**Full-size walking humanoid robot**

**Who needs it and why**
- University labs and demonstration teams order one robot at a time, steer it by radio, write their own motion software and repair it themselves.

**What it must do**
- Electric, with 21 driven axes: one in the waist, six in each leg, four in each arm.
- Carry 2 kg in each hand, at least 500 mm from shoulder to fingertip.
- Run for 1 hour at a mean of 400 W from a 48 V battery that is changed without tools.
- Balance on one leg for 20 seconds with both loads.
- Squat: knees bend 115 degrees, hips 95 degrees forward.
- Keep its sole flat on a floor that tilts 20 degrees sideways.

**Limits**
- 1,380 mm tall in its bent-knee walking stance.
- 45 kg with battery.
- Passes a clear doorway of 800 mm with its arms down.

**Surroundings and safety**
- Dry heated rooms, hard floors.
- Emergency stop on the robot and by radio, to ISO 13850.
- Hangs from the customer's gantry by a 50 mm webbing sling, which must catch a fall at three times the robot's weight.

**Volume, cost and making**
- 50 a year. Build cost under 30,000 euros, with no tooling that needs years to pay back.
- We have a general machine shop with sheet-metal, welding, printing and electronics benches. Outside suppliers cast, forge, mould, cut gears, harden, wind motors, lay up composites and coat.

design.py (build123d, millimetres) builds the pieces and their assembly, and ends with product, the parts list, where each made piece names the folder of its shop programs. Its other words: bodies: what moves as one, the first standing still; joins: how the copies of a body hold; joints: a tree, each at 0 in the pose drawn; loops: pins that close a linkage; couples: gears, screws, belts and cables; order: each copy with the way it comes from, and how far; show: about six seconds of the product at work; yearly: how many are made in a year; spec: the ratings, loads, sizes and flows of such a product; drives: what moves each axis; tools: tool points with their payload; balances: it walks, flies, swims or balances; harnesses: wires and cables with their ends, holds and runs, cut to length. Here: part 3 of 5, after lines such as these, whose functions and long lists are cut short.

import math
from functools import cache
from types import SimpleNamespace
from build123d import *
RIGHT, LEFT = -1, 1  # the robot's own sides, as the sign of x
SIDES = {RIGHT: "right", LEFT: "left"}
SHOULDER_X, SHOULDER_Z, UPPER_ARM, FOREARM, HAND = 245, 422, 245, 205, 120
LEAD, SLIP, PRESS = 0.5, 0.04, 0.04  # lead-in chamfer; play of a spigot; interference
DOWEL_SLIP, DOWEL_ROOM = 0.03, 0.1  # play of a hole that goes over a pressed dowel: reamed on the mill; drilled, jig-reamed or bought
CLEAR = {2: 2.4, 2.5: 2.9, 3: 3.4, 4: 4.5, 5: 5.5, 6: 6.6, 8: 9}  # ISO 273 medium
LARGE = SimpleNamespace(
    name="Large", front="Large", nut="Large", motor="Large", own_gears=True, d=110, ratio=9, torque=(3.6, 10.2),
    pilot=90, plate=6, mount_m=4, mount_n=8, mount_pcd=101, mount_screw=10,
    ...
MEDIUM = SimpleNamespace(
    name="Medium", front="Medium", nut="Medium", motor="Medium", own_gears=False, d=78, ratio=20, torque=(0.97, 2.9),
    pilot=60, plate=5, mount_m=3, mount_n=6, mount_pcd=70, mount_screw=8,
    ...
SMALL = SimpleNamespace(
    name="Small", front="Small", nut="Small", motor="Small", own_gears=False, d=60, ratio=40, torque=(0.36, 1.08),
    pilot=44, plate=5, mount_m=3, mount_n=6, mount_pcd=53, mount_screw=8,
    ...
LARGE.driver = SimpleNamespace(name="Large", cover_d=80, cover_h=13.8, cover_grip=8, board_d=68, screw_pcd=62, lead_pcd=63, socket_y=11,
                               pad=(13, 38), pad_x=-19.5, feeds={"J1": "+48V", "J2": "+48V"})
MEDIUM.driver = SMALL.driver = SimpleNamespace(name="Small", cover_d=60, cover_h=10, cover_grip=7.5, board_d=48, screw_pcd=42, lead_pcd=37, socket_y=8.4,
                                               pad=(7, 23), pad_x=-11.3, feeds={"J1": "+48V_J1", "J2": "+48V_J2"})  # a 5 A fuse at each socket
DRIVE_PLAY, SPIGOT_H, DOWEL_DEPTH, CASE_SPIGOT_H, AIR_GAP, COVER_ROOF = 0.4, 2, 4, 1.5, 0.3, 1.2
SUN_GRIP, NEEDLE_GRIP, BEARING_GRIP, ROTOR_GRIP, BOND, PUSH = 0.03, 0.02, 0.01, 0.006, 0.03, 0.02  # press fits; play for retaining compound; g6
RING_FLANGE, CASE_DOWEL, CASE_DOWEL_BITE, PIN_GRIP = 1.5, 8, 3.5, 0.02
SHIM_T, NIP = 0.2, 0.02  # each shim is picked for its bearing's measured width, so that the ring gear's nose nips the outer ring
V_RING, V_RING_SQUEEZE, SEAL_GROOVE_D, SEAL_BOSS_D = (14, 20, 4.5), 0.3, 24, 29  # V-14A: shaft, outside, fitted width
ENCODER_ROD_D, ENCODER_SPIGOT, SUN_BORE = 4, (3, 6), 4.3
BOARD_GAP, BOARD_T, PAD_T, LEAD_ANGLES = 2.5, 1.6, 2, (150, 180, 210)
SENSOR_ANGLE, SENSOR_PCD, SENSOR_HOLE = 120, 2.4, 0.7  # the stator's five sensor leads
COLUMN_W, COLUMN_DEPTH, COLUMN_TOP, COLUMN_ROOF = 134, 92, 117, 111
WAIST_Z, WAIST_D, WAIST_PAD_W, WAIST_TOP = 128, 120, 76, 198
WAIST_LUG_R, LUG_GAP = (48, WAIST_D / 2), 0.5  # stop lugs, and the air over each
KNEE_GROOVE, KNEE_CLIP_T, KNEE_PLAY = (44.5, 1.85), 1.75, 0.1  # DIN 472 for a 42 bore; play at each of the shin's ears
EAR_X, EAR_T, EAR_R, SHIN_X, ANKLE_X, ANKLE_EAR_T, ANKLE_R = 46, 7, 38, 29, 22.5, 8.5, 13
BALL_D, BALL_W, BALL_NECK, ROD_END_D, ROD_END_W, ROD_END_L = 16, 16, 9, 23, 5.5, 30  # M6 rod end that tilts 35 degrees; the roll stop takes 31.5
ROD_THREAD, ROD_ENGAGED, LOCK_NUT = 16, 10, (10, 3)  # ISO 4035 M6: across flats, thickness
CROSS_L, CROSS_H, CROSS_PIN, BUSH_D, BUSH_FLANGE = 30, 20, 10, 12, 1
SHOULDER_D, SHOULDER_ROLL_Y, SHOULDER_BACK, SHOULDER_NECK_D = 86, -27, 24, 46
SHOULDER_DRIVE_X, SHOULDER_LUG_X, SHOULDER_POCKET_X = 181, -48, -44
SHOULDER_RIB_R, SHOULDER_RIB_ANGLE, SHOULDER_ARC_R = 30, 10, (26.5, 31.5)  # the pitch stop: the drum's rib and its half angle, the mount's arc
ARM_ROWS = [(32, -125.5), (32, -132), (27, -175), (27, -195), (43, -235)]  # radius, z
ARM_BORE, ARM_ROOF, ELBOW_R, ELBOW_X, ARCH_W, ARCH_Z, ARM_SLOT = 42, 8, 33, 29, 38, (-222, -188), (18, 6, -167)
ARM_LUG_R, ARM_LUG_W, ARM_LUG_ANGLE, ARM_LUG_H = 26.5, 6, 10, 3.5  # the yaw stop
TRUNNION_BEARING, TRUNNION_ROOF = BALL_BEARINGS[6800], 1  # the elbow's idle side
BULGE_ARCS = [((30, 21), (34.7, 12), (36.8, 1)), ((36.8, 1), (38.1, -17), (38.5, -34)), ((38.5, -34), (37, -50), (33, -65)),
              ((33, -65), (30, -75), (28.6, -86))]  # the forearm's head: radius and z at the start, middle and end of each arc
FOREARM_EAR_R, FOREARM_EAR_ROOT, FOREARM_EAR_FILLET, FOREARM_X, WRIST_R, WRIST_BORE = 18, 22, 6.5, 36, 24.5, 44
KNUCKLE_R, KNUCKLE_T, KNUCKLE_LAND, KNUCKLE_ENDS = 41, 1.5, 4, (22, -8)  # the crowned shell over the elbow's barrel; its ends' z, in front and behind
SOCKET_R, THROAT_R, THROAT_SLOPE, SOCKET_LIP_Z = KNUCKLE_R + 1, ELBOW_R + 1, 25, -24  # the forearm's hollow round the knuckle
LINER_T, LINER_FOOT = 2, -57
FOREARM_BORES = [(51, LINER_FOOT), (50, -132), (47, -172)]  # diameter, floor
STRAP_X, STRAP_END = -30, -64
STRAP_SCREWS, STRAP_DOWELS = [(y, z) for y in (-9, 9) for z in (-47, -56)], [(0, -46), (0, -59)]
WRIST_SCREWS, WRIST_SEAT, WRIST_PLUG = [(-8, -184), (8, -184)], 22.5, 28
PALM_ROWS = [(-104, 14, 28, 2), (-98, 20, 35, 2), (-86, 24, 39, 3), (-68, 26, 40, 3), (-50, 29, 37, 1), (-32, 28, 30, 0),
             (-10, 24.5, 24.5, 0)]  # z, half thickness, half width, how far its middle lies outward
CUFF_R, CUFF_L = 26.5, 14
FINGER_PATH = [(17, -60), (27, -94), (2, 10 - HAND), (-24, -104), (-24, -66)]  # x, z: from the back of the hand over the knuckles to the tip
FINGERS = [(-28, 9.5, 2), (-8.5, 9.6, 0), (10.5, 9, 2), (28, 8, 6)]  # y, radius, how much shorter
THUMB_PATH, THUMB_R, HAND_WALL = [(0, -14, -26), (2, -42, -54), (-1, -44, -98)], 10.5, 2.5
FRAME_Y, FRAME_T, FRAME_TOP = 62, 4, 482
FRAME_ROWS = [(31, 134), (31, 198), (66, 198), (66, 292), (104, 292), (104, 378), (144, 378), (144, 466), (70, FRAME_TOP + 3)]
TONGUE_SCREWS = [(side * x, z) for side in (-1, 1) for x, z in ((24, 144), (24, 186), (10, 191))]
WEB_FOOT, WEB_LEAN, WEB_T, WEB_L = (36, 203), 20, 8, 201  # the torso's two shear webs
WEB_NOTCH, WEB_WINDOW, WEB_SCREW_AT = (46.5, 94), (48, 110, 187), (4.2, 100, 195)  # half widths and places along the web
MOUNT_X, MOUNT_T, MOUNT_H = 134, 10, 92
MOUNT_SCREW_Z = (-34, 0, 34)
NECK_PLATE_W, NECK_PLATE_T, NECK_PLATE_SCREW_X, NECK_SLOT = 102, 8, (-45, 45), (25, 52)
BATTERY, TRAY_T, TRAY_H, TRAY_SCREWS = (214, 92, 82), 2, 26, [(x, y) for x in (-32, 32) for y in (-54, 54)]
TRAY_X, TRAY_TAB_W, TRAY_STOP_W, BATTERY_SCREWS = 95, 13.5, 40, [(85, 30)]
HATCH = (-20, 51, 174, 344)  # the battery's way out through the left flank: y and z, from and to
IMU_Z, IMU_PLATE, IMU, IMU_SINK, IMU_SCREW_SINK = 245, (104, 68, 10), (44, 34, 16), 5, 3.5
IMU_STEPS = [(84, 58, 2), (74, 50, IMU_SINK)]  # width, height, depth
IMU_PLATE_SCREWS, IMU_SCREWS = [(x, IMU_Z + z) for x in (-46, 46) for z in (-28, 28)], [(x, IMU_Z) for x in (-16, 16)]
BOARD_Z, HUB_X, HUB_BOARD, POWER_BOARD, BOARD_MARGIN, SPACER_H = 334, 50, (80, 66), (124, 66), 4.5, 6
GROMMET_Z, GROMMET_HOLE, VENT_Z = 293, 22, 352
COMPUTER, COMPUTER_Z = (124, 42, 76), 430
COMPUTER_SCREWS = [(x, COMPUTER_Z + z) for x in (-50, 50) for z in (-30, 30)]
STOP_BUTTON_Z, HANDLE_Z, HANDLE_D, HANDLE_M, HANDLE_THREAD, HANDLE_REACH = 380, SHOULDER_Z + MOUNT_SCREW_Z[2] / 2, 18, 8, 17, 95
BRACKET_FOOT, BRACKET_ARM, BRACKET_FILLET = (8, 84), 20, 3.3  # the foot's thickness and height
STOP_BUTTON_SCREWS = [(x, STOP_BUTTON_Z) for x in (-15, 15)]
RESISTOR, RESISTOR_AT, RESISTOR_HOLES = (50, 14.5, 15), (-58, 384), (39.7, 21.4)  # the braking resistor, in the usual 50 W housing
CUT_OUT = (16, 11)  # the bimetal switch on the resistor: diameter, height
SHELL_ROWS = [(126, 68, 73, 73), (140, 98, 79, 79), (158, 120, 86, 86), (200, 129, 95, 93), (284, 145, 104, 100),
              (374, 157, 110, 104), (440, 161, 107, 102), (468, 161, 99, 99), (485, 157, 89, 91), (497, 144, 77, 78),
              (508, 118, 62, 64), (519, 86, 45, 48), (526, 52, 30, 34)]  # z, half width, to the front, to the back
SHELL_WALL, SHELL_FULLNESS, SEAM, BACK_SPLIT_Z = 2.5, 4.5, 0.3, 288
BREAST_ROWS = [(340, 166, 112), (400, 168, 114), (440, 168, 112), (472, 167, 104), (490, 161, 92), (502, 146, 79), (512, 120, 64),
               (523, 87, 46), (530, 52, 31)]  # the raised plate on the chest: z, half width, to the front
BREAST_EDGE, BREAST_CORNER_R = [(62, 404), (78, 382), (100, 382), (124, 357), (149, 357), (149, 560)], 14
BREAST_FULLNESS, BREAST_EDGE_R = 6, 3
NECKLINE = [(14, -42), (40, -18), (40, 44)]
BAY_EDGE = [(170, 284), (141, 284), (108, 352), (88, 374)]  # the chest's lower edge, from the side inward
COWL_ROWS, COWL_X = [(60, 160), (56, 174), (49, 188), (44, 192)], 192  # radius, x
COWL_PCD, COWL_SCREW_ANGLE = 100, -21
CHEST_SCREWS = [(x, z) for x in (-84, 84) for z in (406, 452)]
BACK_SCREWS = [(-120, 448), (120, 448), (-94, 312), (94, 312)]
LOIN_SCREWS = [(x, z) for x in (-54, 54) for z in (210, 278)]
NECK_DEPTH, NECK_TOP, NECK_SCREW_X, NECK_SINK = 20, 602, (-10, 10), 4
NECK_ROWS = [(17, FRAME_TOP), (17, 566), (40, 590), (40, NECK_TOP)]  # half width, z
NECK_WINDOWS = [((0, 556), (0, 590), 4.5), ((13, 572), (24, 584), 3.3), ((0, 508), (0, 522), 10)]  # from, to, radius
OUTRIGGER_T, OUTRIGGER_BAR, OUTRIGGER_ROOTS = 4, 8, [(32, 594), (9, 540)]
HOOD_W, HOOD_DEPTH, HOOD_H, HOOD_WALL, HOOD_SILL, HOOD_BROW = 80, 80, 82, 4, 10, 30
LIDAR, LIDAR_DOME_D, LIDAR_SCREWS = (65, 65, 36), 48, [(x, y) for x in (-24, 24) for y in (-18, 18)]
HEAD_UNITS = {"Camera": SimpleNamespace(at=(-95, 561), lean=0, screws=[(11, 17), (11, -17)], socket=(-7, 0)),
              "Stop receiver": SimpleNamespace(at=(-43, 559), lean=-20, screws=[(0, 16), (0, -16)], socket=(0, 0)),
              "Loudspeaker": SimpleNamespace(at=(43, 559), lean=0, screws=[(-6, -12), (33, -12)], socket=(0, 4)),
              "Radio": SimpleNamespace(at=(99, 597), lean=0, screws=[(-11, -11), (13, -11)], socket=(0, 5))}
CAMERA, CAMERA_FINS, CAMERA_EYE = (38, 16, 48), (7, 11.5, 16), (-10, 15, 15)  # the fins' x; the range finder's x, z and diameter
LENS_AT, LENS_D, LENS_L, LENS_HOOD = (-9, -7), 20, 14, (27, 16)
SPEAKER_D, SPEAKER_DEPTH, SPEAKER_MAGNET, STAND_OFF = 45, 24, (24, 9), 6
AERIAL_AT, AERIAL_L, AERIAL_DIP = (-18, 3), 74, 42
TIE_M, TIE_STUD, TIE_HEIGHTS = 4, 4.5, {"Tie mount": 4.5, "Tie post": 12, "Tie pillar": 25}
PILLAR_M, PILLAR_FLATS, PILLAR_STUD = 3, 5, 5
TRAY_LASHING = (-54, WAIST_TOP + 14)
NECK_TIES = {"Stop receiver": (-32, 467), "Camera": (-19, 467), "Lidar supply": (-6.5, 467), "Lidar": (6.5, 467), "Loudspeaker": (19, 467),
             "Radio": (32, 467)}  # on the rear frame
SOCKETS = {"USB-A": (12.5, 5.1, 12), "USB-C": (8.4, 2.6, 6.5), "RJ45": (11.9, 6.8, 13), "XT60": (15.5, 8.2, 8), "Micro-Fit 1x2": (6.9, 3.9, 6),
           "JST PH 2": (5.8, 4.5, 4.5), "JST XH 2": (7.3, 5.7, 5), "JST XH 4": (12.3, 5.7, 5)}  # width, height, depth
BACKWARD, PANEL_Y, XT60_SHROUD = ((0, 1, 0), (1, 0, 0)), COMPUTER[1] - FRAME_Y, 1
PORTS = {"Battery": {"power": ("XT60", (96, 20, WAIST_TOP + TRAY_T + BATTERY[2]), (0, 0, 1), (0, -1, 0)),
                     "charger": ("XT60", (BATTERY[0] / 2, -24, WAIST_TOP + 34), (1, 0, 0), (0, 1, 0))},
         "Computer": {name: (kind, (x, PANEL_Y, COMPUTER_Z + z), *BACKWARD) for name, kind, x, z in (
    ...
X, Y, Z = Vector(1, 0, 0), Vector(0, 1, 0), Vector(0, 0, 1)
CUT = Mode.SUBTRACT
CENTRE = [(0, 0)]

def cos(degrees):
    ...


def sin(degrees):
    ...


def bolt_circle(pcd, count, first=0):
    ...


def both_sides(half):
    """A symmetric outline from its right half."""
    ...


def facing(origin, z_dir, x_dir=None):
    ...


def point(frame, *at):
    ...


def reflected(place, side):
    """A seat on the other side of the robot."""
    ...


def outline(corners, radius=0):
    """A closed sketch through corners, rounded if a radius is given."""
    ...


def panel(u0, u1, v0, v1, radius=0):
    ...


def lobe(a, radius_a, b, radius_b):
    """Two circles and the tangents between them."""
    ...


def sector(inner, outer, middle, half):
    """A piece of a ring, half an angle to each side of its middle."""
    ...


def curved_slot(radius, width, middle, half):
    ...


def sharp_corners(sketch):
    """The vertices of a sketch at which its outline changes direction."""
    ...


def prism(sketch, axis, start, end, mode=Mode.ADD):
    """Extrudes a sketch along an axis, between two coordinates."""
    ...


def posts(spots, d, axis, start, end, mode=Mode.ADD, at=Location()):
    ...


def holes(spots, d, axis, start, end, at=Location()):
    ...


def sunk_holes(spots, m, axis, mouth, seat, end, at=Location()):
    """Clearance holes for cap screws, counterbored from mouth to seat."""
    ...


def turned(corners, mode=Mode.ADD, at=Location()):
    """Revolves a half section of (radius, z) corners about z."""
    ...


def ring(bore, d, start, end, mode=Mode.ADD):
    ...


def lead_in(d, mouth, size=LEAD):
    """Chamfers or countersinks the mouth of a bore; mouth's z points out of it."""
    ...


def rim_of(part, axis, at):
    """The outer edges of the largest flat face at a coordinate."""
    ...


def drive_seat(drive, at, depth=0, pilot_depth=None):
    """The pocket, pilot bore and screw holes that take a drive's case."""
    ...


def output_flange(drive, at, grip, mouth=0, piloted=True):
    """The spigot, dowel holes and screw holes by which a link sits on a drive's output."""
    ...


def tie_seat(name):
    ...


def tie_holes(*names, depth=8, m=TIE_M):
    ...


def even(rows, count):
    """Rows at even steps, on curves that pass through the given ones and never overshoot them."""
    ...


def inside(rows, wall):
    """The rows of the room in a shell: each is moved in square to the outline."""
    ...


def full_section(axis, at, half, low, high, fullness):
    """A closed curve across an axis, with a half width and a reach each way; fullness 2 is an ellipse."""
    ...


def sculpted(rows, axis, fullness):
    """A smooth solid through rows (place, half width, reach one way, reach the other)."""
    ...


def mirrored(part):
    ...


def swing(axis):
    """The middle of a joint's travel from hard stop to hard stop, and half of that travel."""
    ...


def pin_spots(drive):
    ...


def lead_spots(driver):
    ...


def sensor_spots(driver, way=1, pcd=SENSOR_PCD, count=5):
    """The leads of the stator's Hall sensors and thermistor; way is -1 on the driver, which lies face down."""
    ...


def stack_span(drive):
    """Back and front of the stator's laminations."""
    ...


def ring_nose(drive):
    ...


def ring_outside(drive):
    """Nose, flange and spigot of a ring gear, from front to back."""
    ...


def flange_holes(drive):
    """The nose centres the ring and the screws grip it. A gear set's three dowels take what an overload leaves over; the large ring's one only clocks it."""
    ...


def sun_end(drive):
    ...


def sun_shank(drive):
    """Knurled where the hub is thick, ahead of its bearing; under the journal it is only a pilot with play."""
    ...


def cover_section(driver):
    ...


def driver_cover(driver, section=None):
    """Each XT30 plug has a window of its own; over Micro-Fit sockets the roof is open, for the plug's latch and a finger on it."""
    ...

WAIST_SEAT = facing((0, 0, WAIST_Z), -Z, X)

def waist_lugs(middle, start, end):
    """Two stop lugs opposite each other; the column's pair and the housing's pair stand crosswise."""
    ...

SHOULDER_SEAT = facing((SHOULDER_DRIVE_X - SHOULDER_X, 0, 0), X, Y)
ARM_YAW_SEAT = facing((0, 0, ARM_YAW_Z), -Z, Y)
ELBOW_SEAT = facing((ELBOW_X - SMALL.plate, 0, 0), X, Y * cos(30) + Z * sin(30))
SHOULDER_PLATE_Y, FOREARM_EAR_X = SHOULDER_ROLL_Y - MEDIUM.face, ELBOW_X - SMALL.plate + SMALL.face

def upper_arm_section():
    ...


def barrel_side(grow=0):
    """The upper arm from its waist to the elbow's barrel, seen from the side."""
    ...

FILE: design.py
def make_upper_arm():
    """A turned tube that ends in the elbow drive's barrel, with an arched window in front."""
    elbow, waist, top, (slot_w, slot_h, slot_z) = Pos(0, 0, -UPPER_ARM), ARM_ROWS[3], ARM_ROWS[0][1], ARM_SLOT
    groove = swing("arm yaw")[1] + ARM_LUG_ANGLE - math.degrees(LUG_GAP / ARM_LUG_R)
    with BuildSketch() as waste:
        add(panel(-60, 60, -UPPER_ARM - 60, waist[1]))
        add(barrel_side(), mode=CUT)
    with BuildSketch() as arch:
        add(lobe((0, ARCH_Z[0] - 10), ARCH_W / 2, (0, ARCH_Z[1] - 16), 16))
        add(panel(-40, 40, ARCH_Z[0] - 40, ARCH_Z[0]), mode=CUT)
        fillet(sharp_corners(arch), 5)
    with BuildPart() as arm:
        turned(upper_arm_section())
        prism(waste.sketch, "x", -50, 50, CUT)
        for side in SIDES:
            prism(panel(-60, 60, -UPPER_ARM - 60, waist[1]), "x", side * ELBOW_X, side * 50, CUT)
        drive_seat(SMALL, elbow * ELBOW_SEAT, 2 * ELBOW_X)
        prism(Pos(0, -UPPER_ARM) * Rot(0, 0, 30) * panel(0, 50, -19, 19), "x", -ELBOW_X, -ELBOW_X + 10, CUT)  # way out for the plugs
        prism(arch.sketch, "y", -50, 0, CUT)
        prism(lobe(((slot_h - slot_w) / 2, slot_z), slot_h / 2, ((slot_w - slot_h) / 2, slot_z), slot_h / 2), "y", -50, 0, CUT)
        prism(curved_slot(ARM_LUG_R, ARM_LUG_W + 2 * LUG_GAP, 90, groove), "z", top, top - ARM_LUG_H, CUT)
        output_flange(SMALL, ARM_YAW_SEAT, ARM_ROOF, piloted=False)
        tie_holes("upper arm")
    return arm.part


def make_elbow_knuckle():
    """Slid over the upper arm's barrel and glued: it rounds the joint off, fills the forearm's socket and shuts the tube's open end."""
    seat, (front, back) = ELBOW_R + 0.1, KNUCKLE_ENDS
    edge, land = seat + KNUCKLE_T, ELBOW_X - KNUCKLE_LAND
    with BuildPart() as knuckle:
        with BuildSketch():
            with BuildLine():
                ThreePointArc((-ELBOW_X, edge), (0, KNUCKLE_R), (ELBOW_X, edge))
                ThreePointArc((-land, seat - 1), (0, KNUCKLE_R - KNUCKLE_T), (land, seat - 1))
                for side in SIDES:
                    Polyline((side * ELBOW_X, edge), (side * ELBOW_X, seat - 1), (side * land, seat - 1))
            make_face()
        revolve(axis=Axis.X)
        prism(Pos(0, UPPER_ARM) * barrel_side(seat - ELBOW_R), "x", -50, 50, CUT)
        prism(panel(-ELBOW_X - 1, ELBOW_X + 1, -80, front, 22), "y", -50, 50, Mode.INTERSECT)
        prism(panel(0, 50, back, 50), "x", -50, 50, CUT)  # way out for the plugs
    return knuckle.part

def bulge_line():
    return Wire([Edge.make_three_point_arc(*arc) for arc in BULGE_ARCS])


def forearm_inside():
    """The corners of its half section from the wrist up through the bores."""
    steps = [(d / 2, z) for (wide, z), (narrow, _) in zip(FOREARM_BORES, [*FOREARM_BORES[1:], (WRIST_BORE, 0)]) for d in (wide, narrow)]
    return [(WRIST_R, LEAD - FOREARM), (WRIST_R - LEAD, -FOREARM), (WRIST_BORE / 2 + LEAD, -FOREARM), (WRIST_BORE / 2, LEAD - FOREARM),
            *reversed(steps), (steps[0][0], BULGE_ARCS[0][0][1])]


@cache
def forearm_blank():
    """The turned form that the forearm and its strap share: a taper that swells into a rounded head."""
    with BuildPart() as blank:
        with BuildSketch(Plane.XZ):
            with BuildLine():
                add(bulge_line())
                Polyline(BULGE_ARCS[-1][-1], *forearm_inside(), BULGE_ARCS[0][0])
            make_face()
        revolve(axis=Axis.Z)
    return blank.part


def elbow_room(grow=0):
    """What the upper arm sweeps through, seen from the side: a socket round its knuckle, and a throat in front onto which it folds."""
    r, slope = SOCKET_R + grow, Rot(0, 0, THROAT_SLOPE) * Pos(0, -THROAT_R - grow)
    foot, front = (tuple(point(slope, -along, 0))[:2] for along in (math.sqrt(r * r - (THROAT_R + grow) ** 2), 80))
    lip = (math.sqrt(r * r - SOCKET_LIP_Z ** 2), SOCKET_LIP_Z)
    with BuildSketch() as room:
        with BuildLine():
            ThreePointArc(foot, (0, -r), lip)
            Polyline(lip, (60, SOCKET_LIP_Z), (60, 40), (front[0], 40), front, foot)
        make_face()
    return room.sketch


def round_ears():
    """The elbow's room less the fork's ears, which widen into the forearm's head."""
    with BuildSketch() as room:
        add(elbow_room())
        add(lobe((0, 0), FOREARM_EAR_R, (0, STRAP_END), FOREARM_EAR_ROOT), mode=CUT)
        offset(amount=-FOREARM_EAR_FILLET)
        offset(amount=FOREARM_EAR_FILLET)
    return room.sketch


def make_forearm():
    """Its head closes round the elbow's knuckle. Its ear sits on the elbow's output; the strap is the fork's other ear."""
    with BuildPart() as arm:
        add(forearm_blank())
        prism(elbow_room(), "x", -50, FOREARM_EAR_X, CUT)
        prism(round_ears(), "x", FOREARM_EAR_X, 50, CUT)
        prism(panel(-50, 50, -100, 50), "x", -50, STRAP_X, CUT)
        output_flange(SMALL, ELBOW_SEAT, FOREARM_X - FOREARM_EAR_X - SMALL.out_m, 10)
        holes(STRAP_SCREWS, 4, "x", STRAP_X, 0)
        holes(STRAP_DOWELS, 3 + DOWEL_SLIP, "x", STRAP_X, 0)
        for way in (-1, 1):
            sunk_holes(WRIST_SCREWS, 3, "y", way * 40, way * WRIST_SEAT, 0)
    return arm.part


def make_elbow_liner():
    """Shuts the forearm's bore flush with socket and throat, so that no finger gets in; it is glued in, down to the bore's step."""
    r = FOREARM_BORES[0][0] / 2 - 0.1
    with BuildPart() as hollow:
        posts(CENTRE, 2 * (r - LINER_T), "z", LINER_FOOT, 0)
        prism(elbow_room(LINER_T), "x", -50, 50, CUT)
    with BuildPart() as liner:
        posts(CENTRE, 2 * r, "z", LINER_FOOT, 0)
        prism(elbow_room(), "x", -50, 50, CUT)
        add(hollow.part, mode=CUT)
        holes(STRAP_SCREWS, CLEAR[4], "x", STRAP_X, 0)
    return liner.part


def make_elbow_strap():
    """The fork's idle ear, domed like the forearm's head, with the bearing that runs on the elbow cover's trunnion."""
    journal, d, w = TRUNNION_BEARING
    with BuildPart() as strap:
        add(forearm_blank())
        prism(lobe((0, 0), FOREARM_EAR_R, (0, STRAP_END + FOREARM_EAR_ROOT), FOREARM_EAR_ROOT), "x", -50, STRAP_X, Mode.INTERSECT)
        holes(CENTRE, d - BEARING_GRIP, "x", STRAP_X, STRAP_X - w)
        holes(CENTRE, d - 3, "x", STRAP_X, STRAP_X - w - 0.2)  # the shoulder touches the outer ring only
        holes(CENTRE, journal + 1, "x", STRAP_X, -50)
        lead_in(d - BEARING_GRIP, facing((STRAP_X, 0, 0), X), 0.3)
        sunk_holes(STRAP_SCREWS, 4, "x", -50, 4 - FOREARM_X, STRAP_X)
        holes(STRAP_DOWELS, 3 - PIN_GRIP, "x", -50, STRAP_X)
    return strap.part


def elbow_cover_section():
    journal, rim = (TRUNNION_BEARING[0] - PUSH) / 2, (SMALL.d + DRIVE_PLAY - SLIP) / 2
    roof, tip = -SMALL.driver.cover_h - TRUNNION_ROOF, LEAD - FOREARM_X - (ELBOW_X - SMALL.plate + SMALL.back)
    return [(0, tip), (journal, tip, LEAD), (journal, roof, LEAD), (rim, roof, LEAD), (rim, 0, LEAD), *cover_section(SMALL.driver)[3:]]


def make_elbow_cover():
    """The small drive's cover with a trunnion; the upper arm's bore steadies its rim."""
    return driver_cover(SMALL.driver, elbow_cover_section())


def digit(corners, radius, bend):
    """A finger or thumb along its joints, with a round tip."""
    with BuildPart() as finger:
        with BuildLine() as path:
            FilletPolyline(*corners, radius=bend)
        sweep(Face(Wire.make_circle(radius, Plane(corners[0], z_dir=Vector(corners[1]) - Vector(corners[0])))), path.wire())
        fillet(finger.faces().filter_by(GeomType.PLANE).sort_by_distance(corners[-1])[0].edges(), radius - 2)
    return finger.part


def palm(wall=0.0):
    """Round at the cuff and squarer toward the knuckles."""
    rows = even(PALM_ROWS, 14)
    rows = [row for row in rows if row[0] >= rows[0][0] + wall]
    return Solid.make_loft([Pos(out, 0, 0) * full_section("z", z, half - wall, wide - wall, wide - wall, 1.8 - z / 50) for z, half, wide, out in rows])


@cache
def make_hand_left():
    """A loose fist with the palm inward and the thumb down its front, hollow from the wrist."""
    plug = WRIST_BORE / 2 - 0.2
    with BuildPart() as hand:
        add(palm())
        for y, radius, short in FINGERS:
            add(digit([(x - short / 3 * (x > 0), y, z + short * (z < -100)) for x, z in FINGER_PATH], radius, 11))
        add(digit(THUMB_PATH, THUMB_R, 25))
        turned([(0, -CUFF_L), (CUFF_R, -CUFF_L, LEAD), (CUFF_R, 0, 1.5), (plug, 0), (plug, WRIST_PLUG, 1), (0, WRIST_PLUG)])
        add(palm(HAND_WALL), mode=CUT)
        holes(CENTRE, 28, "z", -20, WRIST_PLUG)
        holes(WRIST_SCREWS, 2.3, "y", -30, 30, Pos(0, 0, FOREARM))
    return hand.part


def make_hand_right():
    return mirrored(make_hand_left())


FRAME_OUT = FRAME_Y + FRAME_T
MOUNT_SCREWS = [(side * (MOUNT_X + MOUNT_T / 2), SHOULDER_Z + z) for side in SIDES for z in MOUNT_SCREW_Z]
NECK_PLATE_SCREWS = [(x, FRAME_TOP - NECK_PLATE_T / 2) for x in NECK_PLATE_SCREW_X]
NECK_SCREWS = [(x, 0) for x in NECK_SCREW_X]
COWL_SCREWS = bolt_circle(COWL_PCD, 2, COWL_SCREW_ANGLE)
WEB_SCREWS = [(side * (WEB_FOOT[0] + along * sin(WEB_LEAN)), WEB_FOOT[1] + along * cos(WEB_LEAN)) for side in SIDES for along in WEB_SCREW_AT]
RESISTOR_SCREWS = [(RESISTOR_AT[0] + way * RESISTOR_HOLES[0] / 2, RESISTOR_AT[1] + way * RESISTOR_HOLES[1] / 2) for way in (-1, 1)]


def make_waist_housing():
    """Holds the waist drive; the frame plates are screwed to its two pads and the battery tray to its top."""
    with BuildSketch() as section:
        Circle(WAIST_D / 2)
        Rectangle(WAIST_PAD_W, 2 * FRAME_Y)
        fillet([v for v in sharp_corners(section) if abs(v.Y) < FRAME_Y - 1], 10)
    with BuildPart() as housing:
        prism(section.sketch, "z", WAIST_Z - LARGE.plate, WAIST_TOP)
        waist_lugs(90, COLUMN_TOP + LUG_GAP, WAIST_Z - LARGE.plate)
        drive_seat(LARGE, WAIST_SEAT, WAIST_TOP - WAIST_Z)
        lead_in(LARGE.d + DRIVE_PLAY, Pos(0, 0, WAIST_TOP))
        prism(panel(0, 80, -24, 24), "z", WAIST_TOP, WAIST_TOP - 18, CUT)  # way out for the plugs
        for way in (-1, 1):
            holes(TONGUE_SCREWS, 5, "y", way * FRAME_Y, way * 40)
            holes(CENTRE, TIE_M, "z", 0, -8, reflected(tie_seat("waist"), way))
        holes(TRAY_SCREWS, 4, "z", WAIST_TOP, WAIST_TOP - 9)
    return housing.part


def frame_plate(windows):
    """The outline and the screw holes that the front and the rear plate share; drawn flat, y up the torso."""
    prism(outline(both_sides(FRAME_ROWS), 4), "z", 0, FRAME_T)
    for window in windows:
        prism(panel(*window, 6), "z", 0, FRAME_T, CUT)
    holes(TONGUE_SCREWS, CLEAR[5], "z", 0, FRAME_T)
    holes(MOUNT_SCREWS + NECK_PLATE_SCREWS + WEB_SCREWS, CLEAR[4], "z", 0, FRAME_T)


def board_corners(size, x=0, z=0):
    return [(x + u * (size[0] / 2 - BOARD_MARGIN), z + v * (size[1] / 2 - BOARD_MARGIN)) for u in (-1, 1) for v in (-1, 1)]


HUB_SCREWS = [spot for side in SIDES for spot in board_corners(HUB_BOARD, side * HUB_X, BOARD_Z)]
POWER_SCREWS = board_corners(POWER_BOARD, 0, BOARD_Z)
HANDLE_AT = (FRAME_OUT + HANDLE_REACH, HANDLE_Z)
UNIT_SEATS = {name: Pos(unit.at[0], NECK_DEPTH / 2, unit.at[1]) * Rot(0, unit.lean, 0) for name, unit in HEAD_UNITS.items()}
OUTRIGGERS = {"Camera outrigger": ("Camera", "Stop receiver"), "Radio outrigger": ("Loudspeaker", "Radio")}
UNIT_SCREWS = {name: [tuple(point(UNIT_SEATS[unit], x, 0, z))[::2] for unit in units for x, z in HEAD_UNITS[unit].screws] for name, units in OUTRIGGERS.items()}


def make_front_frame():
    with BuildPart() as plate:
        frame_plate([(-40, 40, 398, 462), *[(side * (HUB_X - 28), side * (HUB_X + 16), BOARD_Z - 27, BOARD_Z + 27) for side in SIDES],
                     (-38, 38, IMU_Z - 26, IMU_Z + 26)])
        holes(CHEST_SCREWS + COMPUTER_SCREWS, CLEAR[4], "z", 0, FRAME_T)
        holes(HUB_SCREWS + IMU_PLATE_SCREWS, 3, "z", 0, FRAME_T)
        holes([(0, GROMMET_Z)], GROMMET_HOLE, "z", 0, FRAME_T)
        prism(lobe((0, VENT_Z - 4), 6, (0, VENT_Z + 6), 6), "z", 0, FRAME_T, CUT)
    return plate.part


def make_rear_frame():
    with BuildPart() as plate:
        frame_plate([(-92, 92, 399, 460), (-46, 46, 214, 284), (-48, 48, 306, 360)])
        holes([*BACK_SCREWS, *LOIN_SCREWS, *NECK_TIES.values()], 4, "z", 0, FRAME_T)
        holes(POWER_SCREWS + RESISTOR_SCREWS, 3, "z", 0, FRAME_T)
        holes(STOP_BUTTON_SCREWS, CLEAR[4], "z", 0, FRAME_T)
        holes([(0, STOP_BUTTON_Z)], 14, "z", 0, FRAME_T)
    return plate.part


def make_handle_bracket():
    """Stands on the edge of a shoulder mount, under its three rear screws, so that a catch on the tether doesn't bend the frame plate."""
    (t, h), r = BRACKET_FOOT, BRACKET_ARM / 2
    with BuildSketch() as side_view:
        add(panel(FRAME_OUT, FRAME_OUT + t, SHOULDER_Z - h / 2, SHOULDER_Z + h / 2))
        add(panel(FRAME_OUT, HANDLE_AT[0], HANDLE_Z - r, HANDLE_Z + r))
        fillet([v for v in side_view.vertices() if v.X == FRAME_OUT + t and abs(v.Y - HANDLE_Z) == r], BRACKET_FILLET)
        with Locations(HANDLE_AT):
            Circle(r)
    with BuildPart() as bracket:
        prism(side_view.sketch, "x", -MOUNT_T / 2, MOUNT_T / 2)
        holes([HANDLE_AT], CLEAR[HANDLE_M], "x", -MOUNT_T, MOUNT_T)
        holes([(0, SHOULDER_Z + z) for z in MOUNT_SCREW_Z], CLEAR[4], "y", FRAME_OUT, FRAME_OUT + t)
    return bracket.part


def make_handle():
    """The bar by which the robot is lifted and tethered; z = 0 is its middle."""
    with BuildPart() as bar:
        turned([(0, -MOUNT_X), (HANDLE_D / 2, -MOUNT_X, LEAD), (HANDLE_D / 2, MOUNT_X, LEAD), (0, MOUNT_X)])
        for side in SIDES:
            holes(CENTRE, HANDLE_M, "z", side * MOUNT_X, side * (MOUNT_X - HANDLE_THREAD))
    return bar.part


def make_torso_web():
    """Joins the frame plates into a box from waist to shoulder. The battery slides through its notch, the cables pass its window; drawn flat."""
    with BuildPart() as web:
        prism(panel(-FRAME_Y, FRAME_Y, 0, WEB_L), "z", -WEB_T / 2, WEB_T / 2)
        prism(panel(-WEB_NOTCH[0], WEB_NOTCH[0], -20, WEB_NOTCH[1], 7), "z", -WEB_T, WEB_T, CUT)
        prism(panel(-WEB_WINDOW[0], *WEB_WINDOW, 10), "z", -WEB_T, WEB_T, CUT)
        for way in (-1, 1):
            holes([(along, 0) for along in WEB_SCREW_AT], 4, "x", way * FRAME_Y, way * (FRAME_Y - 11))
    return web.part


def make_battery_tray():
    """The battery slides in from the left, up to the end tab, and one thumb screw holds it; the legs' cables are tied to the two front tabs."""
    inner, top, half = BATTERY[0] / 2, WAIST_TOP + TRAY_H, FRAME_Y - 1
    with BuildSketch() as section:
        add(panel(-inner - TRAY_T, inner + TRAY_T, WAIST_TOP, top + 10, 2 * TRAY_T))
        add(panel(-inner, inner, WAIST_TOP + TRAY_T, top + 10, TRAY_T), mode=CUT)
        add(panel(-150, 150, top, top + 20), mode=CUT)
    with BuildPart() as tray:
        prism(panel(-TRAY_X, TRAY_X, -half, half), "z", WAIST_TOP, WAIST_TOP + TRAY_T)
        prism(section.sketch, "y", -half, TRAY_TAB_W - half)
        prism(section.sketch & panel(-150, 0, WAIST_TOP, top), "y", -TRAY_STOP_W / 2, TRAY_STOP_W / 2)
        holes(TRAY_SCREWS + BATTERY_SCREWS, CLEAR[4], "z", WAIST_TOP, top)
        holes([TRAY_LASHING], CLEAR[4], "x", -150, 150)
    return tray.part


def make_imu_plate():
    """A stiff, stepped seat for the inertial unit."""
    (w, h, t), front = IMU_PLATE, -FRAME_OUT - IMU_PLATE[2]
    with BuildPart() as plate:
        prism(panel(-w / 2, w / 2, IMU_Z - h / 2, IMU_Z + h / 2, 4), "y", front, -FRAME_OUT)
        chamfer(rim_of(plate, "y", front), 1)
        for wide, high, deep in IMU_STEPS:
            prism(panel(-wide / 2, wide / 2, IMU_Z - high / 2, IMU_Z + high / 2, 4.5), "y", front, front + deep, CUT)
        sunk_holes(IMU_PLATE_SCREWS, 3, "y", front, front + IMU_SCREW_SINK, -FRAME_OUT)
        holes(IMU_SCREWS, CLEAR[3], "y", front, -FRAME_OUT)
    return plate.part


def square_board(size):
    with BuildPart() as board:
        prism(panel(-size[0] / 2, size[0] / 2, -size[1] / 2, size[1] / 2, 2), "z", 0, BOARD_T)
        holes(board_corners(size), 3.2, "z", 0, BOARD_T)
    return board.part


def make_hub_board():
    return square_board(HUB_BOARD)


def make_power_board():
    return square_board(POWER_BOARD)


def make_neck_plate():
    bottom = FRAME_TOP - NECK_PLATE_T
    with BuildPart() as plate:
        prism(panel(-NECK_PLATE_W / 2, NECK_PLATE_W / 2, -FRAME_Y, FRAME_Y, 2), "z", bottom, FRAME_TOP)
        for way in (-1, 1):
            prism(panel(-38, 38, way * NECK_SLOT[0], way * NECK_SLOT[1], 7), "z", bottom, FRAME_TOP, CUT)
            holes(NECK_PLATE_SCREWS, 4, "y", way * FRAME_Y, way * (FRAME_Y - 11))
        holes(NECK_SCREWS, CLEAR[4], "z", bottom, FRAME_TOP)
    return plate.part


def make_neck_post():
    """A slotted bracket that flares under the head; the outriggers are screwed to it from the front."""
    with BuildSketch() as front_view:
        add(outline(both_sides(NECK_ROWS)))
        for (_, z), radius in zip(NECK_ROWS[1:], (20, 6, 2)):
            fillet([v for v in front_view.vertices() if abs(v.Y - z) < 0.01], radius)
        for start, end, radius in NECK_WINDOWS:
            for side in SIDES:
                add(lobe((side * start[0], start[1]), radius, (side * end[0], end[1]), radius), mode=CUT)
    front, back = -NECK_DEPTH / 2, NECK_DEPTH / 2
    with BuildPart() as post:
        prism(front_view.sketch, "y", front, back)
        chamfer(rim_of(post, "y", front), 1)
        holes(NECK_SCREWS, 4, "z", FRAME_TOP, FRAME_TOP + 11)
        holes(NECK_SCREWS, 4, "z", NECK_TOP, NECK_TOP - 11)
        sunk_holes(both_sides(OUTRIGGER_ROOTS), 4, "y", front, front + NECK_SINK, back)
    return post.part


def outrigger(name, roots, *runs):
    """An open truss of bars along runs of joints; drawn flat, y up the torso."""
    with BuildSketch() as truss:
        for run in runs:
            for start, end in zip(run, run[1:]):
                add(lobe(start, OUTRIGGER_BAR / 2, end, OUTRIGGER_BAR / 2))
        with Locations(*roots, *UNIT_SCREWS[name]):
            Circle(OUTRIGGER_BAR / 2 + 1.5)
    with BuildPart() as plate:
        prism(truss.sketch, "z", 0, OUTRIGGER_T)
        holes(roots, 4, "z", 0, OUTRIGGER_T)
        holes(UNIT_SCREWS[name], CLEAR[3], "z", 0, OUTRIGGER_T)
    return plate.part


def outrigger_roots(side):
    return [(side * x, z) for x, z in OUTRIGGER_ROOTS]


def make_camera_outrigger():
    top, foot = roots = outrigger_roots(RIGHT)
    camera_top, camera_foot, receiver_top, receiver_foot = UNIT_SCREWS["Camera outrigger"]
    return outrigger("Camera outrigger", roots, [receiver_top, top, camera_top, camera_foot, receiver_foot, foot], [camera_top, (-52, camera_foot[1])])


def make_radio_outrigger():
    top, foot = roots = outrigger_roots(LEFT)
    (speaker, amplifier, radio_inner, radio_outer), crest, tip = UNIT_SCREWS["Radio outrigger"], (62, 598), (122, 556)
    return outrigger("Radio outrigger", roots, [top, crest, radio_inner, radio_outer, tip, amplifier, speaker, foot], [amplifier, radio_inner, tip])


@cache
def make_shoulder_mount_left():
    """A flange between the frame plates with a cup for the shoulder's pitch drive and the arc that stops the drum; drawn about the shoulder."""
    inner, seat, (middle, half) = MOUNT_X - SHOULDER_X, SHOULDER_DRIVE_X - SHOULDER_X, swing("shoulder pitch")
    with BuildPart() as mount:
        prism(panel(-FRAME_Y, FRAME_Y, -MOUNT_H / 2, MOUNT_H / 2, 2), "x", inner, inner + MOUNT_T)
        posts(CENTRE, SHOULDER_D - 1, "x", inner, seat + MEDIUM.plate)
        prism(sector(*SHOULDER_ARC_R, middle, 180 - half - SHOULDER_RIB_ANGLE), "x", seat + MEDIUM.plate, COWL_X - SHOULDER_X)
        drive_seat(MEDIUM, SHOULDER_SEAT, seat - inner, SPIGOT_H + 0.2)
        holes(CENTRE, 2 * SHOULDER_ARC_R[0], "x", seat, seat + MEDIUM.plate)
        lead_in(MEDIUM.d + DRIVE_PLAY, facing((inner, 0, 0), -X))
        for way in (-1, 1):
            holes([(inner + MOUNT_T / 2, z) for z in MOUNT_SCREW_Z], 4, "y", way * FRAME_Y, way * (FRAME_Y - 11))
        holes(COWL_SCREWS, CLEAR[3], "x", inner, inner + MOUNT_T)
        tie_holes("armpit", depth=MOUNT_T)
    return mount.part


def make_shoulder_mount_right():
    return mirrored(make_shoulder_mount_left())


@cache
def torso_body(wall=0.0):
    """The torso's outer form, or the room that lies a wall's thickness inside it."""
    rows = even(SHELL_ROWS, 30)
    return sculpted(inside(rows, wall) if wall else rows, "z", SHELL_FULLNESS)


def neck_and_arm_holes():
    prism(outline(both_sides(NECKLINE), 12), "z", 500, 540, CUT)
    holes([(0, SHOULDER_Z)], 2 * COWL_ROWS[0][0] + 1, "x", -200, 200)


@cache
def torso_skin():
    """The closed shell from which back and loin are cut, open at waist, neck and shoulders."""
    with BuildPart() as skin:
        add(torso_body())
        add(torso_body(SHELL_WALL), mode=CUT)
        prism(panel(-74, 74, 90, 165, 20), "y", -130, 130, CUT)
        neck_and_arm_holes()
    return skin.part


def shell_bosses(spots, way, within):
    """Posts from a frame plate's face out to the shell."""
    with BuildPart(mode=Mode.PRIVATE) as bosses:
        posts(spots, 13, "y", way * FRAME_OUT, way * 120)
        add(within, mode=Mode.INTERSECT)
    add(bosses.part)


def breast_plate(wall=0.0):
    """Flatter in front than the torso, so that its edge stands clear of the flanks; with a wall, the room behind it."""
    rows = even([(*row, row[-1]) for row in BREAST_ROWS], 16)
    with BuildSketch() as edge:
        add(outline(both_sides(BREAST_EDGE), BREAST_CORNER_R))
        if wall:
            offset(amount=-wall)
    with BuildPart() as plate:
        add(sculpted(inside(rows, wall) if wall else rows, "z", BREAST_FULLNESS))
        prism(edge.sketch, "y", -130, 10 - wall, Mode.INTERSECT)
        if not wall:
            fillet([e for e in plate.edges().filter_by(GeomType.BSPLINE) if e.center().Y < 0 and e.center().Z < BREAST_ROWS[-2][0]], BREAST_EDGE_R)
    return plate.part


def make_chest_shell():
    with BuildPart() as room:
        add([torso_body(SHELL_WALL), breast_plate(SHELL_WALL)])
    with BuildPart() as shell:
        add([torso_body(), breast_plate()])
        prism(outline(both_sides([*reversed(BAY_EDGE), (170, 540)]), 8), "y", -130, -SEAM, Mode.INTERSECT)
        add(room.part, mode=CUT)
        neck_and_arm_holes()
        shell_bosses(CHEST_SCREWS, -1, breast_plate(SHELL_WALL / 2))
        holes(CHEST_SCREWS, 5.2, "y", -FRAME_OUT, -FRAME_OUT - 9)  # resin does not melt: the inserts are set in epoxy
    return shell.part


def make_back_shell():
    with BuildPart() as shell:
        add(torso_skin())
        prism(panel(-170, 170, BACK_SPLIT_Z + SEAM, 540), "y", SEAM, 130, Mode.INTERSECT)
        shell_bosses(BACK_SCREWS, 1, torso_body(SHELL_WALL / 2))
        sunk_holes(BACK_SCREWS, 4, "y", 130, FRAME_OUT + 4, FRAME_OUT)
        holes([(0, STOP_BUTTON_Z)], 34, "y", FRAME_OUT, 130)
        prism(panel(-20, 42, 330, 356, 10), "x", -200, 200, CUT)  # for the arms' cables
        prism(panel(*HATCH, 10), "x", 100, 200, CUT)
        for side in SIDES:  # for the handle's brackets
            slot = panel(side * (MOUNT_X - 1), side * (MOUNT_X + MOUNT_T + 1), -BRACKET_ARM / 2 - 1, BRACKET_ARM / 2 + 1, 1.5)
            prism(Pos(0, HANDLE_Z) * slot, "y", FRAME_OUT, 130, CUT)
        prism(Sketch([lobe((-45, z), 2, (45, z), 2).face() for z in range(312, 353, 10)]), "y", FRAME_OUT, 130, CUT)  # vents
    return shell.part


def make_loin_shell():
    with BuildPart() as shell:
        add(torso_skin())
        prism(panel(-170, 170, 100, BACK_SPLIT_Z - SEAM), "y", SEAM, 130, Mode.INTERSECT)
        prism(panel(*HATCH, 10), "x", 100, 200, CUT)
        shell_bosses(LOIN_SCREWS, 1, torso_body(SHELL_WALL / 2))
        sunk_holes(LOIN_SCREWS, 4, "y", 130, FRAME_OUT + 4, FRAME_OUT)
    return shell.part


def make_shoulder_cowl():
    """Drawn along z, which is the torso's x."""
    root, mouth = MOUNT_X + MOUNT_T, SHOULDER_ARC_R[1] + 1
    with BuildPart() as cowl:
        turned([(44, root), (COWL_ROWS[0][0], root), *COWL_ROWS, (mouth, COWL_X), (mouth, COWL_X - 2.5),
                (43, COWL_X - 2.5), *[(r - 2.5, x - 1) for r, x in reversed(COWL_ROWS[:-1])], (57.5, root + 8), (44, root + 8)])
        holes(bolt_circle(COWL_PCD, 2), 2.3, "z", root, root + 8)
    return cowl.part


def make_head_hood():
    """The lidar hangs upside down from its roof and looks out all round, between four posts."""
    w, d, top = HOOD_W / 2, HOOD_DEPTH / 2, HOOD_H
    with BuildPart() as hood:
        prism(panel(-w, w, 0, top, 9), "y", -d, d)
        fillet(rim_of(hood, "y", -d), 3)
        prism(panel(-w + HOOD_WALL, w - HOOD_WALL, HOOD_WALL + 2, top - HOOD_WALL, 3), "y", -d + HOOD_WALL, d, CUT)
        prism(panel(-w + 11, w - 11, HOOD_SILL, top - HOOD_BROW, 9), "y", -d, 0, CUT)
        prism(panel(-d + 11, d - 11, HOOD_SILL, top - HOOD_BROW, 9), "x", -w, w, CUT)
        holes(NECK_SCREWS, CLEAR[4], "z", 0, top)
        sunk_holes(LIDAR_SCREWS, 3, "z", top, top - 1.5, top - HOOD_WALL)
    return hood.part


def cap_screw(m, length):
    """ISO 4762"""
    head, key = {2: (3.8, 1.5), 2.5: (4.5, 2), 3: (5.5, 2.5), 4: (7, 3), 5: (8.5, 4), 6: (10, 5), 8: (13, 6)}[m]
    with BuildPart() as screw:
        turned([(0, -length), (m / 2, -length), (m / 2, 0), (head / 2, 0), (head / 2, m), (0, m)])
        prism(outline(bolt_circle(key / cos(30), 6)), "z", m / 2, m, CUT)
    return screw.part


def button_screw(m, length):
    """ISO 7380"""
    head, key = {3: (5.7, 2), 4: (7.6, 2.5), 5: (9.5, 3), 6: (10.5, 4)}[m]
    with BuildPart() as screw:
        turned([(0, -length), (m / 2, -length), (m / 2, 0), (head / 2, 0), (head / 2, 0.15 * m), (0.42 * m, 0.55 * m), (0, 0.55 * m)])
        prism(outline(bolt_circle(key / cos(30), 6)), "z", 0.2 * m, m, CUT)
    return screw.part


def flat_screw(m, length):
    """ISO 10642"""
    with BuildPart() as screw:
        turned([(0, -length), (m / 2, -length), (m / 2, -0.62 * m), (1.12 * m, 0), (0, 0)])
        prism(outline(bolt_circle(m * 2 / 3 / cos(30), 6)), "z", -m / 2, 0, CUT)
    return screw.part


def tapping_screw(d, length):
    with BuildPart() as screw:
        turned([(0, -length), (d / 2, -length), (d / 2, 0), (2.8, 0), (2.8, 2.2, 0.8), (0, 2.2)])
    return screw.part

def lock_nut():
    """ISO 4035"""
    flats, t = LOCK_NUT
    with BuildPart() as nut:
        prism(outline(bolt_circle(flats / cos(30), 6, 30)), "z", 0, t)
        holes(CENTRE, 6, "z", 0, t)
    return nut.part


def plain(d, length, bore=0):
    """A dowel, magnet, washer, spacer or plain bush, standing on z = 0."""
    with BuildPart() as part:
        ring(bore, d, 0, length)
    return part.part


def inner_ring(bore, d, w):
    return plain(bore + 0.32 * (d - bore), w, bore)


def outer_ring(bore, d, w):
    """With the rolling elements and the shields."""
    race, land = bore + 0.32 * (d - bore) + 0.06, d - 0.4 * (d - bore)
    with BuildPart() as part:
        ring(land, d, 0, w)
        ring(race, land, 0.3, w - 0.3)
    return part.part


def bearing_shim(drive):
    return plain(drive.ring_d - 0.2, SHIM_T, drive.bearing[1] - 4)


def v_ring():
    """Stretched over the rotor hub, with its lip pressed against the gear wall."""
    bore, r, lip = V_RING[0] / 2 - V_RING_SQUEEZE, V_RING[1] / 2, V_RING[2] + V_RING_SQUEEZE
    with BuildPart() as seal:
        turned([(bore, 0), (r, 0), (r, 2.1), (bore + 1.1, 2.6), (r, lip - 0.4), (r - 0.4, lip), (bore, 3.1)])
    return seal.part


def stator(drive):
    """Laminations and windings. Three stiff phase leads, and five from its two linear Hall sensors and its thermistor, are soldered into the driver."""
    (bore, d, _), (back, front), tips = drive.stator, stack_span(drive), drive.back - BOARD_GAP - BOARD_T - 1
    with BuildPart() as part:
        ring(bore, d, back, front)
        ring(bore + 4, d - 4, back - drive.winding, front + drive.winding)
        posts(lead_spots(drive.driver), 1.6, "z", tips, back)
        posts(sensor_spots(drive.driver), SENSOR_HOLE - 0.2, "z", tips, back)
    return part.part


def magnet_ring(drive):
    with BuildPart() as part:
        ring(drive.stator[1] + 2 * AIR_GAP, drive.rotor_d, stack_span(drive)[0], drive.disc[0] - 1)
    return part.part


def gear_set_ring(drive):
    relief, top = drive.bearing[1] / 2 - 2, -drive.bearing[2] - 3.2
    with BuildPart() as part:
        turned([(relief, ring_nose(drive)), *ring_outside(drive), (5.2, drive.ring_end), (5.2, top), (relief, top)])
        flange_holes(drive)
    return part.part


def gear_set_output(drive):
    top = -drive.bearing[2] - 1.5
    with BuildPart() as part:
        ring(ENCODER_ROD_D + 1, drive.bearing[0], top - 1.5, top)
        posts(pin_spots(drive), drive.pin_d, "z", top, 2)
    return part.part


def gear_set_sun(drive):
    bore, top = SUN_BORE / 2, -drive.bearing[2] - 3.4
    with BuildPart() as part:
        turned([(bore, top), (5, top), (5, drive.disc[0]), *sun_shank(drive), (bore, sun_end(drive))])
    return part.part


def flanged_bush():
    with BuildPart() as bush:
        ring(CROSS_PIN + 0.04, BUSH_D, 0, ANKLE_EAR_T - 0.5)
        ring(CROSS_PIN + 0.04, BUSH_D + 6, -BUSH_FLANGE, 0)
    return bush.part


def rod_end():
    """The eye's axis is x, and the shank points down."""
    with BuildPart() as eye:
        posts(CENTRE, ROD_END_D, "x", -ROD_END_W / 2, ROD_END_W / 2)
        turned([(0, -9.5), (2.6, -9.5), (5, -16), (5, -ROD_END_L), (3, -ROD_END_L), (3, -18), (0, -18)])
        Sphere(BALL_D / 2 + 0.03, rotation=(0, 90, 0), mode=CUT)
    return eye.part


def rod_end_ball():
    with BuildPart() as ball:
        Sphere(BALL_D / 2)
        posts(CENTRE, BALL_NECK, "z", -BALL_W / 2, BALL_W / 2)
        posts(CENTRE, 2 * BALL_D, "z", -BALL_W / 2, BALL_W / 2, Mode.INTERSECT)
        holes(CENTRE, 6, "z", -BALL_W, BALL_W)
    return ball.part


def knee_circlip():
    """DIN 472"""
    with BuildPart() as clip:
        ring(KNEE_GROOVE[0] - 8.2, KNEE_GROOVE[0], 0, KNEE_CLIP_T)
        prism(panel(0, 50, -3, 3), "z", 0, KNEE_CLIP_T, CUT)
    return clip.part


def gap_pad(drive):
    """Leads the driver's heat into the housing; the transistors press a quarter of the way into it."""
    w, length = drive.driver.pad
    with BuildPart() as pad:
        prism(panel(-w / 2, w / 2, -length / 2, length / 2), "z", 0, PAD_T)
    return pad.part


def insert():
    with BuildPart() as part:
        ring(4, 5, -6, 0)
    return part.part


def board_spacer():
    return plain(6, SPACER_H, 3.2)


def grommet():
    r = GROMMET_HOLE / 2
    with BuildPart() as part:
        turned([(r - 1.2, -1.5), (r + 1.2, -1.5, LEAD), (r + 1.2, 0), (r, 0), (r, FRAME_T), (r + 1.2, FRAME_T), (r + 1.2, FRAME_T + 1.5, LEAD), (r - 1.2, FRAME_T + 1.5)])
    return part.part


def tie_mount(height=TIE_HEIGHTS["Tie mount"]):
    """A saddle on a threaded stud; the tie passes under its bridge."""
    with BuildPart() as mount:
        prism(panel(-4.5, 4.5, -3.5, 3.5), "z", 0, height)
        prism(panel(-2, 2, height - 3, height - 1.4), "y", -4, 4, CUT)
        posts(CENTRE, TIE_M, "z", -TIE_STUD, 0)
    return mount.part


def tie_post():
    return tie_mount(TIE_HEIGHTS["Tie post"])


def tie_pillar():
    """A hexagonal stand-off, with a cable tied along each of two opposite flats."""
    with BuildPart() as pillar:
        prism(outline(bolt_circle(PILLAR_FLATS / cos(30), 6, 30)), "z", 0, TIE_HEIGHTS["Tie pillar"])
        posts(CENTRE, PILLAR_M, "z", -PILLAR_STUD, 0)
    return pillar.part


def sockets(unit):
    """The battery's XT60s are the female half: their contacts lie deep in two bores of an insulating nose."""
    for kind, *place in PORTS[unit].values():
        (w, h, depth), mouth = SOCKETS[kind], facing(*place)
        with Locations(mouth):
            Box(w, h, depth, align=(Align.CENTER, Align.CENTER, Align.MAX), mode=CUT)
            if kind == "XT60":
                Box(w - 2 * XT60_SHROUD, h - 2 * XT60_SHROUD, depth, align=(Align.CENTER, Align.CENTER, Align.MAX))
        if kind == "XT60":
            holes([(-3.6, 0), (3.6, 0)], 3.5, "z", 0, -depth, mouth)


def port_cap():
    w, h, depth = SOCKETS["XT60"]
    with BuildPart() as cap:
        prism(panel(-w / 2, w / 2, -h / 2, h / 2), "z", 2 - depth, 0)
        prism(panel(XT60_SHROUD - w / 2, w / 2 - XT60_SHROUD, XT60_SHROUD - h / 2, h / 2 - XT60_SHROUD), "z", -depth, 0, CUT)
        prism(panel(-w / 2 - 1.5, w / 2 + 1.5, -h / 2 - 1.5, h / 2 + 1.5, 2), "z", 0, 2.5)
    return cap.part


def thumb_screw():
    """DIN 653 M4 x 8"""
    with BuildPart() as screw:
        turned([(0, -8), (2, -8), (2, 0), (8, 0, 0.4), (8, 3.5, 0.4), (0, 3.5)])
    return screw.part


RESISTOR_TAGS = [(RESISTOR_AT[0] + way * (RESISTOR[0] / 2 + 10), FRAME_Y - RESISTOR[2] / 2, RESISTOR_AT[1]) for way in (-1, 1)]


def braking_resistor():
    (length, w, h), (x, z) = RESISTOR, RESISTOR_AT
    with BuildPart() as resistor:
        prism(panel(x - length / 2, x + length / 2, z - w / 2, z + w / 2), "y", FRAME_Y, FRAME_Y - h)
        for u, v in RESISTOR_SCREWS:
            prism(panel(u - 5, u + 5, v - 4, v + 4, 1), "y", FRAME_Y, FRAME_Y - 2)
        holes(RESISTOR_SCREWS, 3.2, "y", FRAME_Y, FRAME_Y - 2)
        posts([RESISTOR_TAGS[0][1:]], 2, "x", RESISTOR_TAGS[0][0], RESISTOR_TAGS[1][0])
    return resistor.part


CUT_OUT_SEAT = facing((RESISTOR_AT[0], FRAME_Y - RESISTOR[2], RESISTOR_AT[1]), -Y, X)
CUT_OUT_TAGS = [(way * (CUT_OUT[0] / 2 + 5), 0, CUT_OUT[1] - 2) for way in (-1, 1)]


def thermal_cut_out():
    """With its reset button and two solder tags."""
    d, h = CUT_OUT
    with BuildPart() as switch:
        turned([(0, 0), (d / 2, 0, 0.8), (d / 2, h), (2, h), (2, h + 4), (0, h + 4)])
        posts([CUT_OUT_TAGS[0][1:]], 2, "x", CUT_OUT_TAGS[0][0], CUT_OUT_TAGS[1][0])
    return switch.part


def battery():
    (w, depth, h), bottom = BATTERY, WAIST_TOP + TRAY_T
    with BuildPart() as pack:
        prism(panel(-w / 2, w / 2, bottom, bottom + h, 4), "y", -depth / 2, depth / 2)
        holes(BATTERY_SCREWS, 4, "z", bottom, bottom + 8)
        turned([(6, 0), (8, 0), (8, -2), (6, -2)], CUT, facing((w / 2, -24, bottom + 58), X))  # on/off key
        prism(panel(-8, 40, bottom + 26, bottom + 50, 6), "x", w / 2, w / 2 - 4, CUT)  # a recessed pull for three fingers
        prism(panel(-8, 40, bottom + 26, bottom + 66, 6), "x", w / 2 - 4, w / 2 - 20, CUT)
        sockets("Battery")
    return pack.part


def computer():
    w, depth, h = COMPUTER
    with BuildPart() as box:
        prism(panel(-w / 2, w / 2, COMPUTER_Z - h / 2, COMPUTER_Z + h / 2, 4), "y", -FRAME_Y, depth - FRAME_Y)
        prism(Sketch([panel(x - 1.5, x + 1.5, COMPUTER_Z - h, COMPUTER_Z + h).face() for x in range(-36, 37, 6)]), "y", -FRAME_Y, 12 - FRAME_Y, CUT)
        holes(COMPUTER_SCREWS, 4, "y", -FRAME_Y, 8 - FRAME_Y)
        sockets("Computer")
    return box.part


IMU_Y = -FRAME_OUT - IMU_PLATE[2] + IMU_SINK


def inertial_unit():
    w, h, depth = IMU
    with BuildPart() as box:
        prism(panel(-w / 2, w / 2, IMU_Z - h / 2, IMU_Z + h / 2, 3), "y", IMU_Y, IMU_Y - depth)
        chamfer(rim_of(box, "y", IMU_Y - depth), 1)
        holes(IMU_SCREWS, 3, "y", IMU_Y, IMU_Y - 7)
        sockets("Inertial unit")
    return box.part


def stop_button():
    with BuildPart() as button:
        prism(panel(-21, 21, STOP_BUTTON_Z - 13, STOP_BUTTON_Z + 13, 3), "y", FRAME_OUT, FRAME_OUT + 30)
        turned([(0, 30), (9, 30), (9, 42), (15, 42), (15, 52, 3), (0, 52)], at=facing((0, FRAME_OUT, STOP_BUTTON_Z), Y))
        holes(STOP_BUTTON_SCREWS, 4, "y", FRAME_OUT, FRAME_OUT + 8)
        sockets("Stop button")
    return button.part


def lidar():
    """Hangs from z = 0."""
    w, depth, h = LIDAR
    with BuildPart() as unit:
        prism(panel(-w / 2, w / 2, -depth / 2, depth / 2, 8), "z", -h, 0)
        with Locations((0, 0, -h - 3)):
            Sphere(LIDAR_DOME_D / 2)
        holes(LIDAR_SCREWS, 3, "z", 0, -7)
        sockets("Lidar")
    return unit.part


UNIT_FACE = -STAND_OFF - BOARD_T
LENS_SEAT = facing((LENS_AT[0], -CAMERA[1], LENS_AT[1]), -Y, X)
AERIAL_SEAT = facing((AERIAL_AT[0], UNIT_FACE, AERIAL_AT[1]), -Y, X)
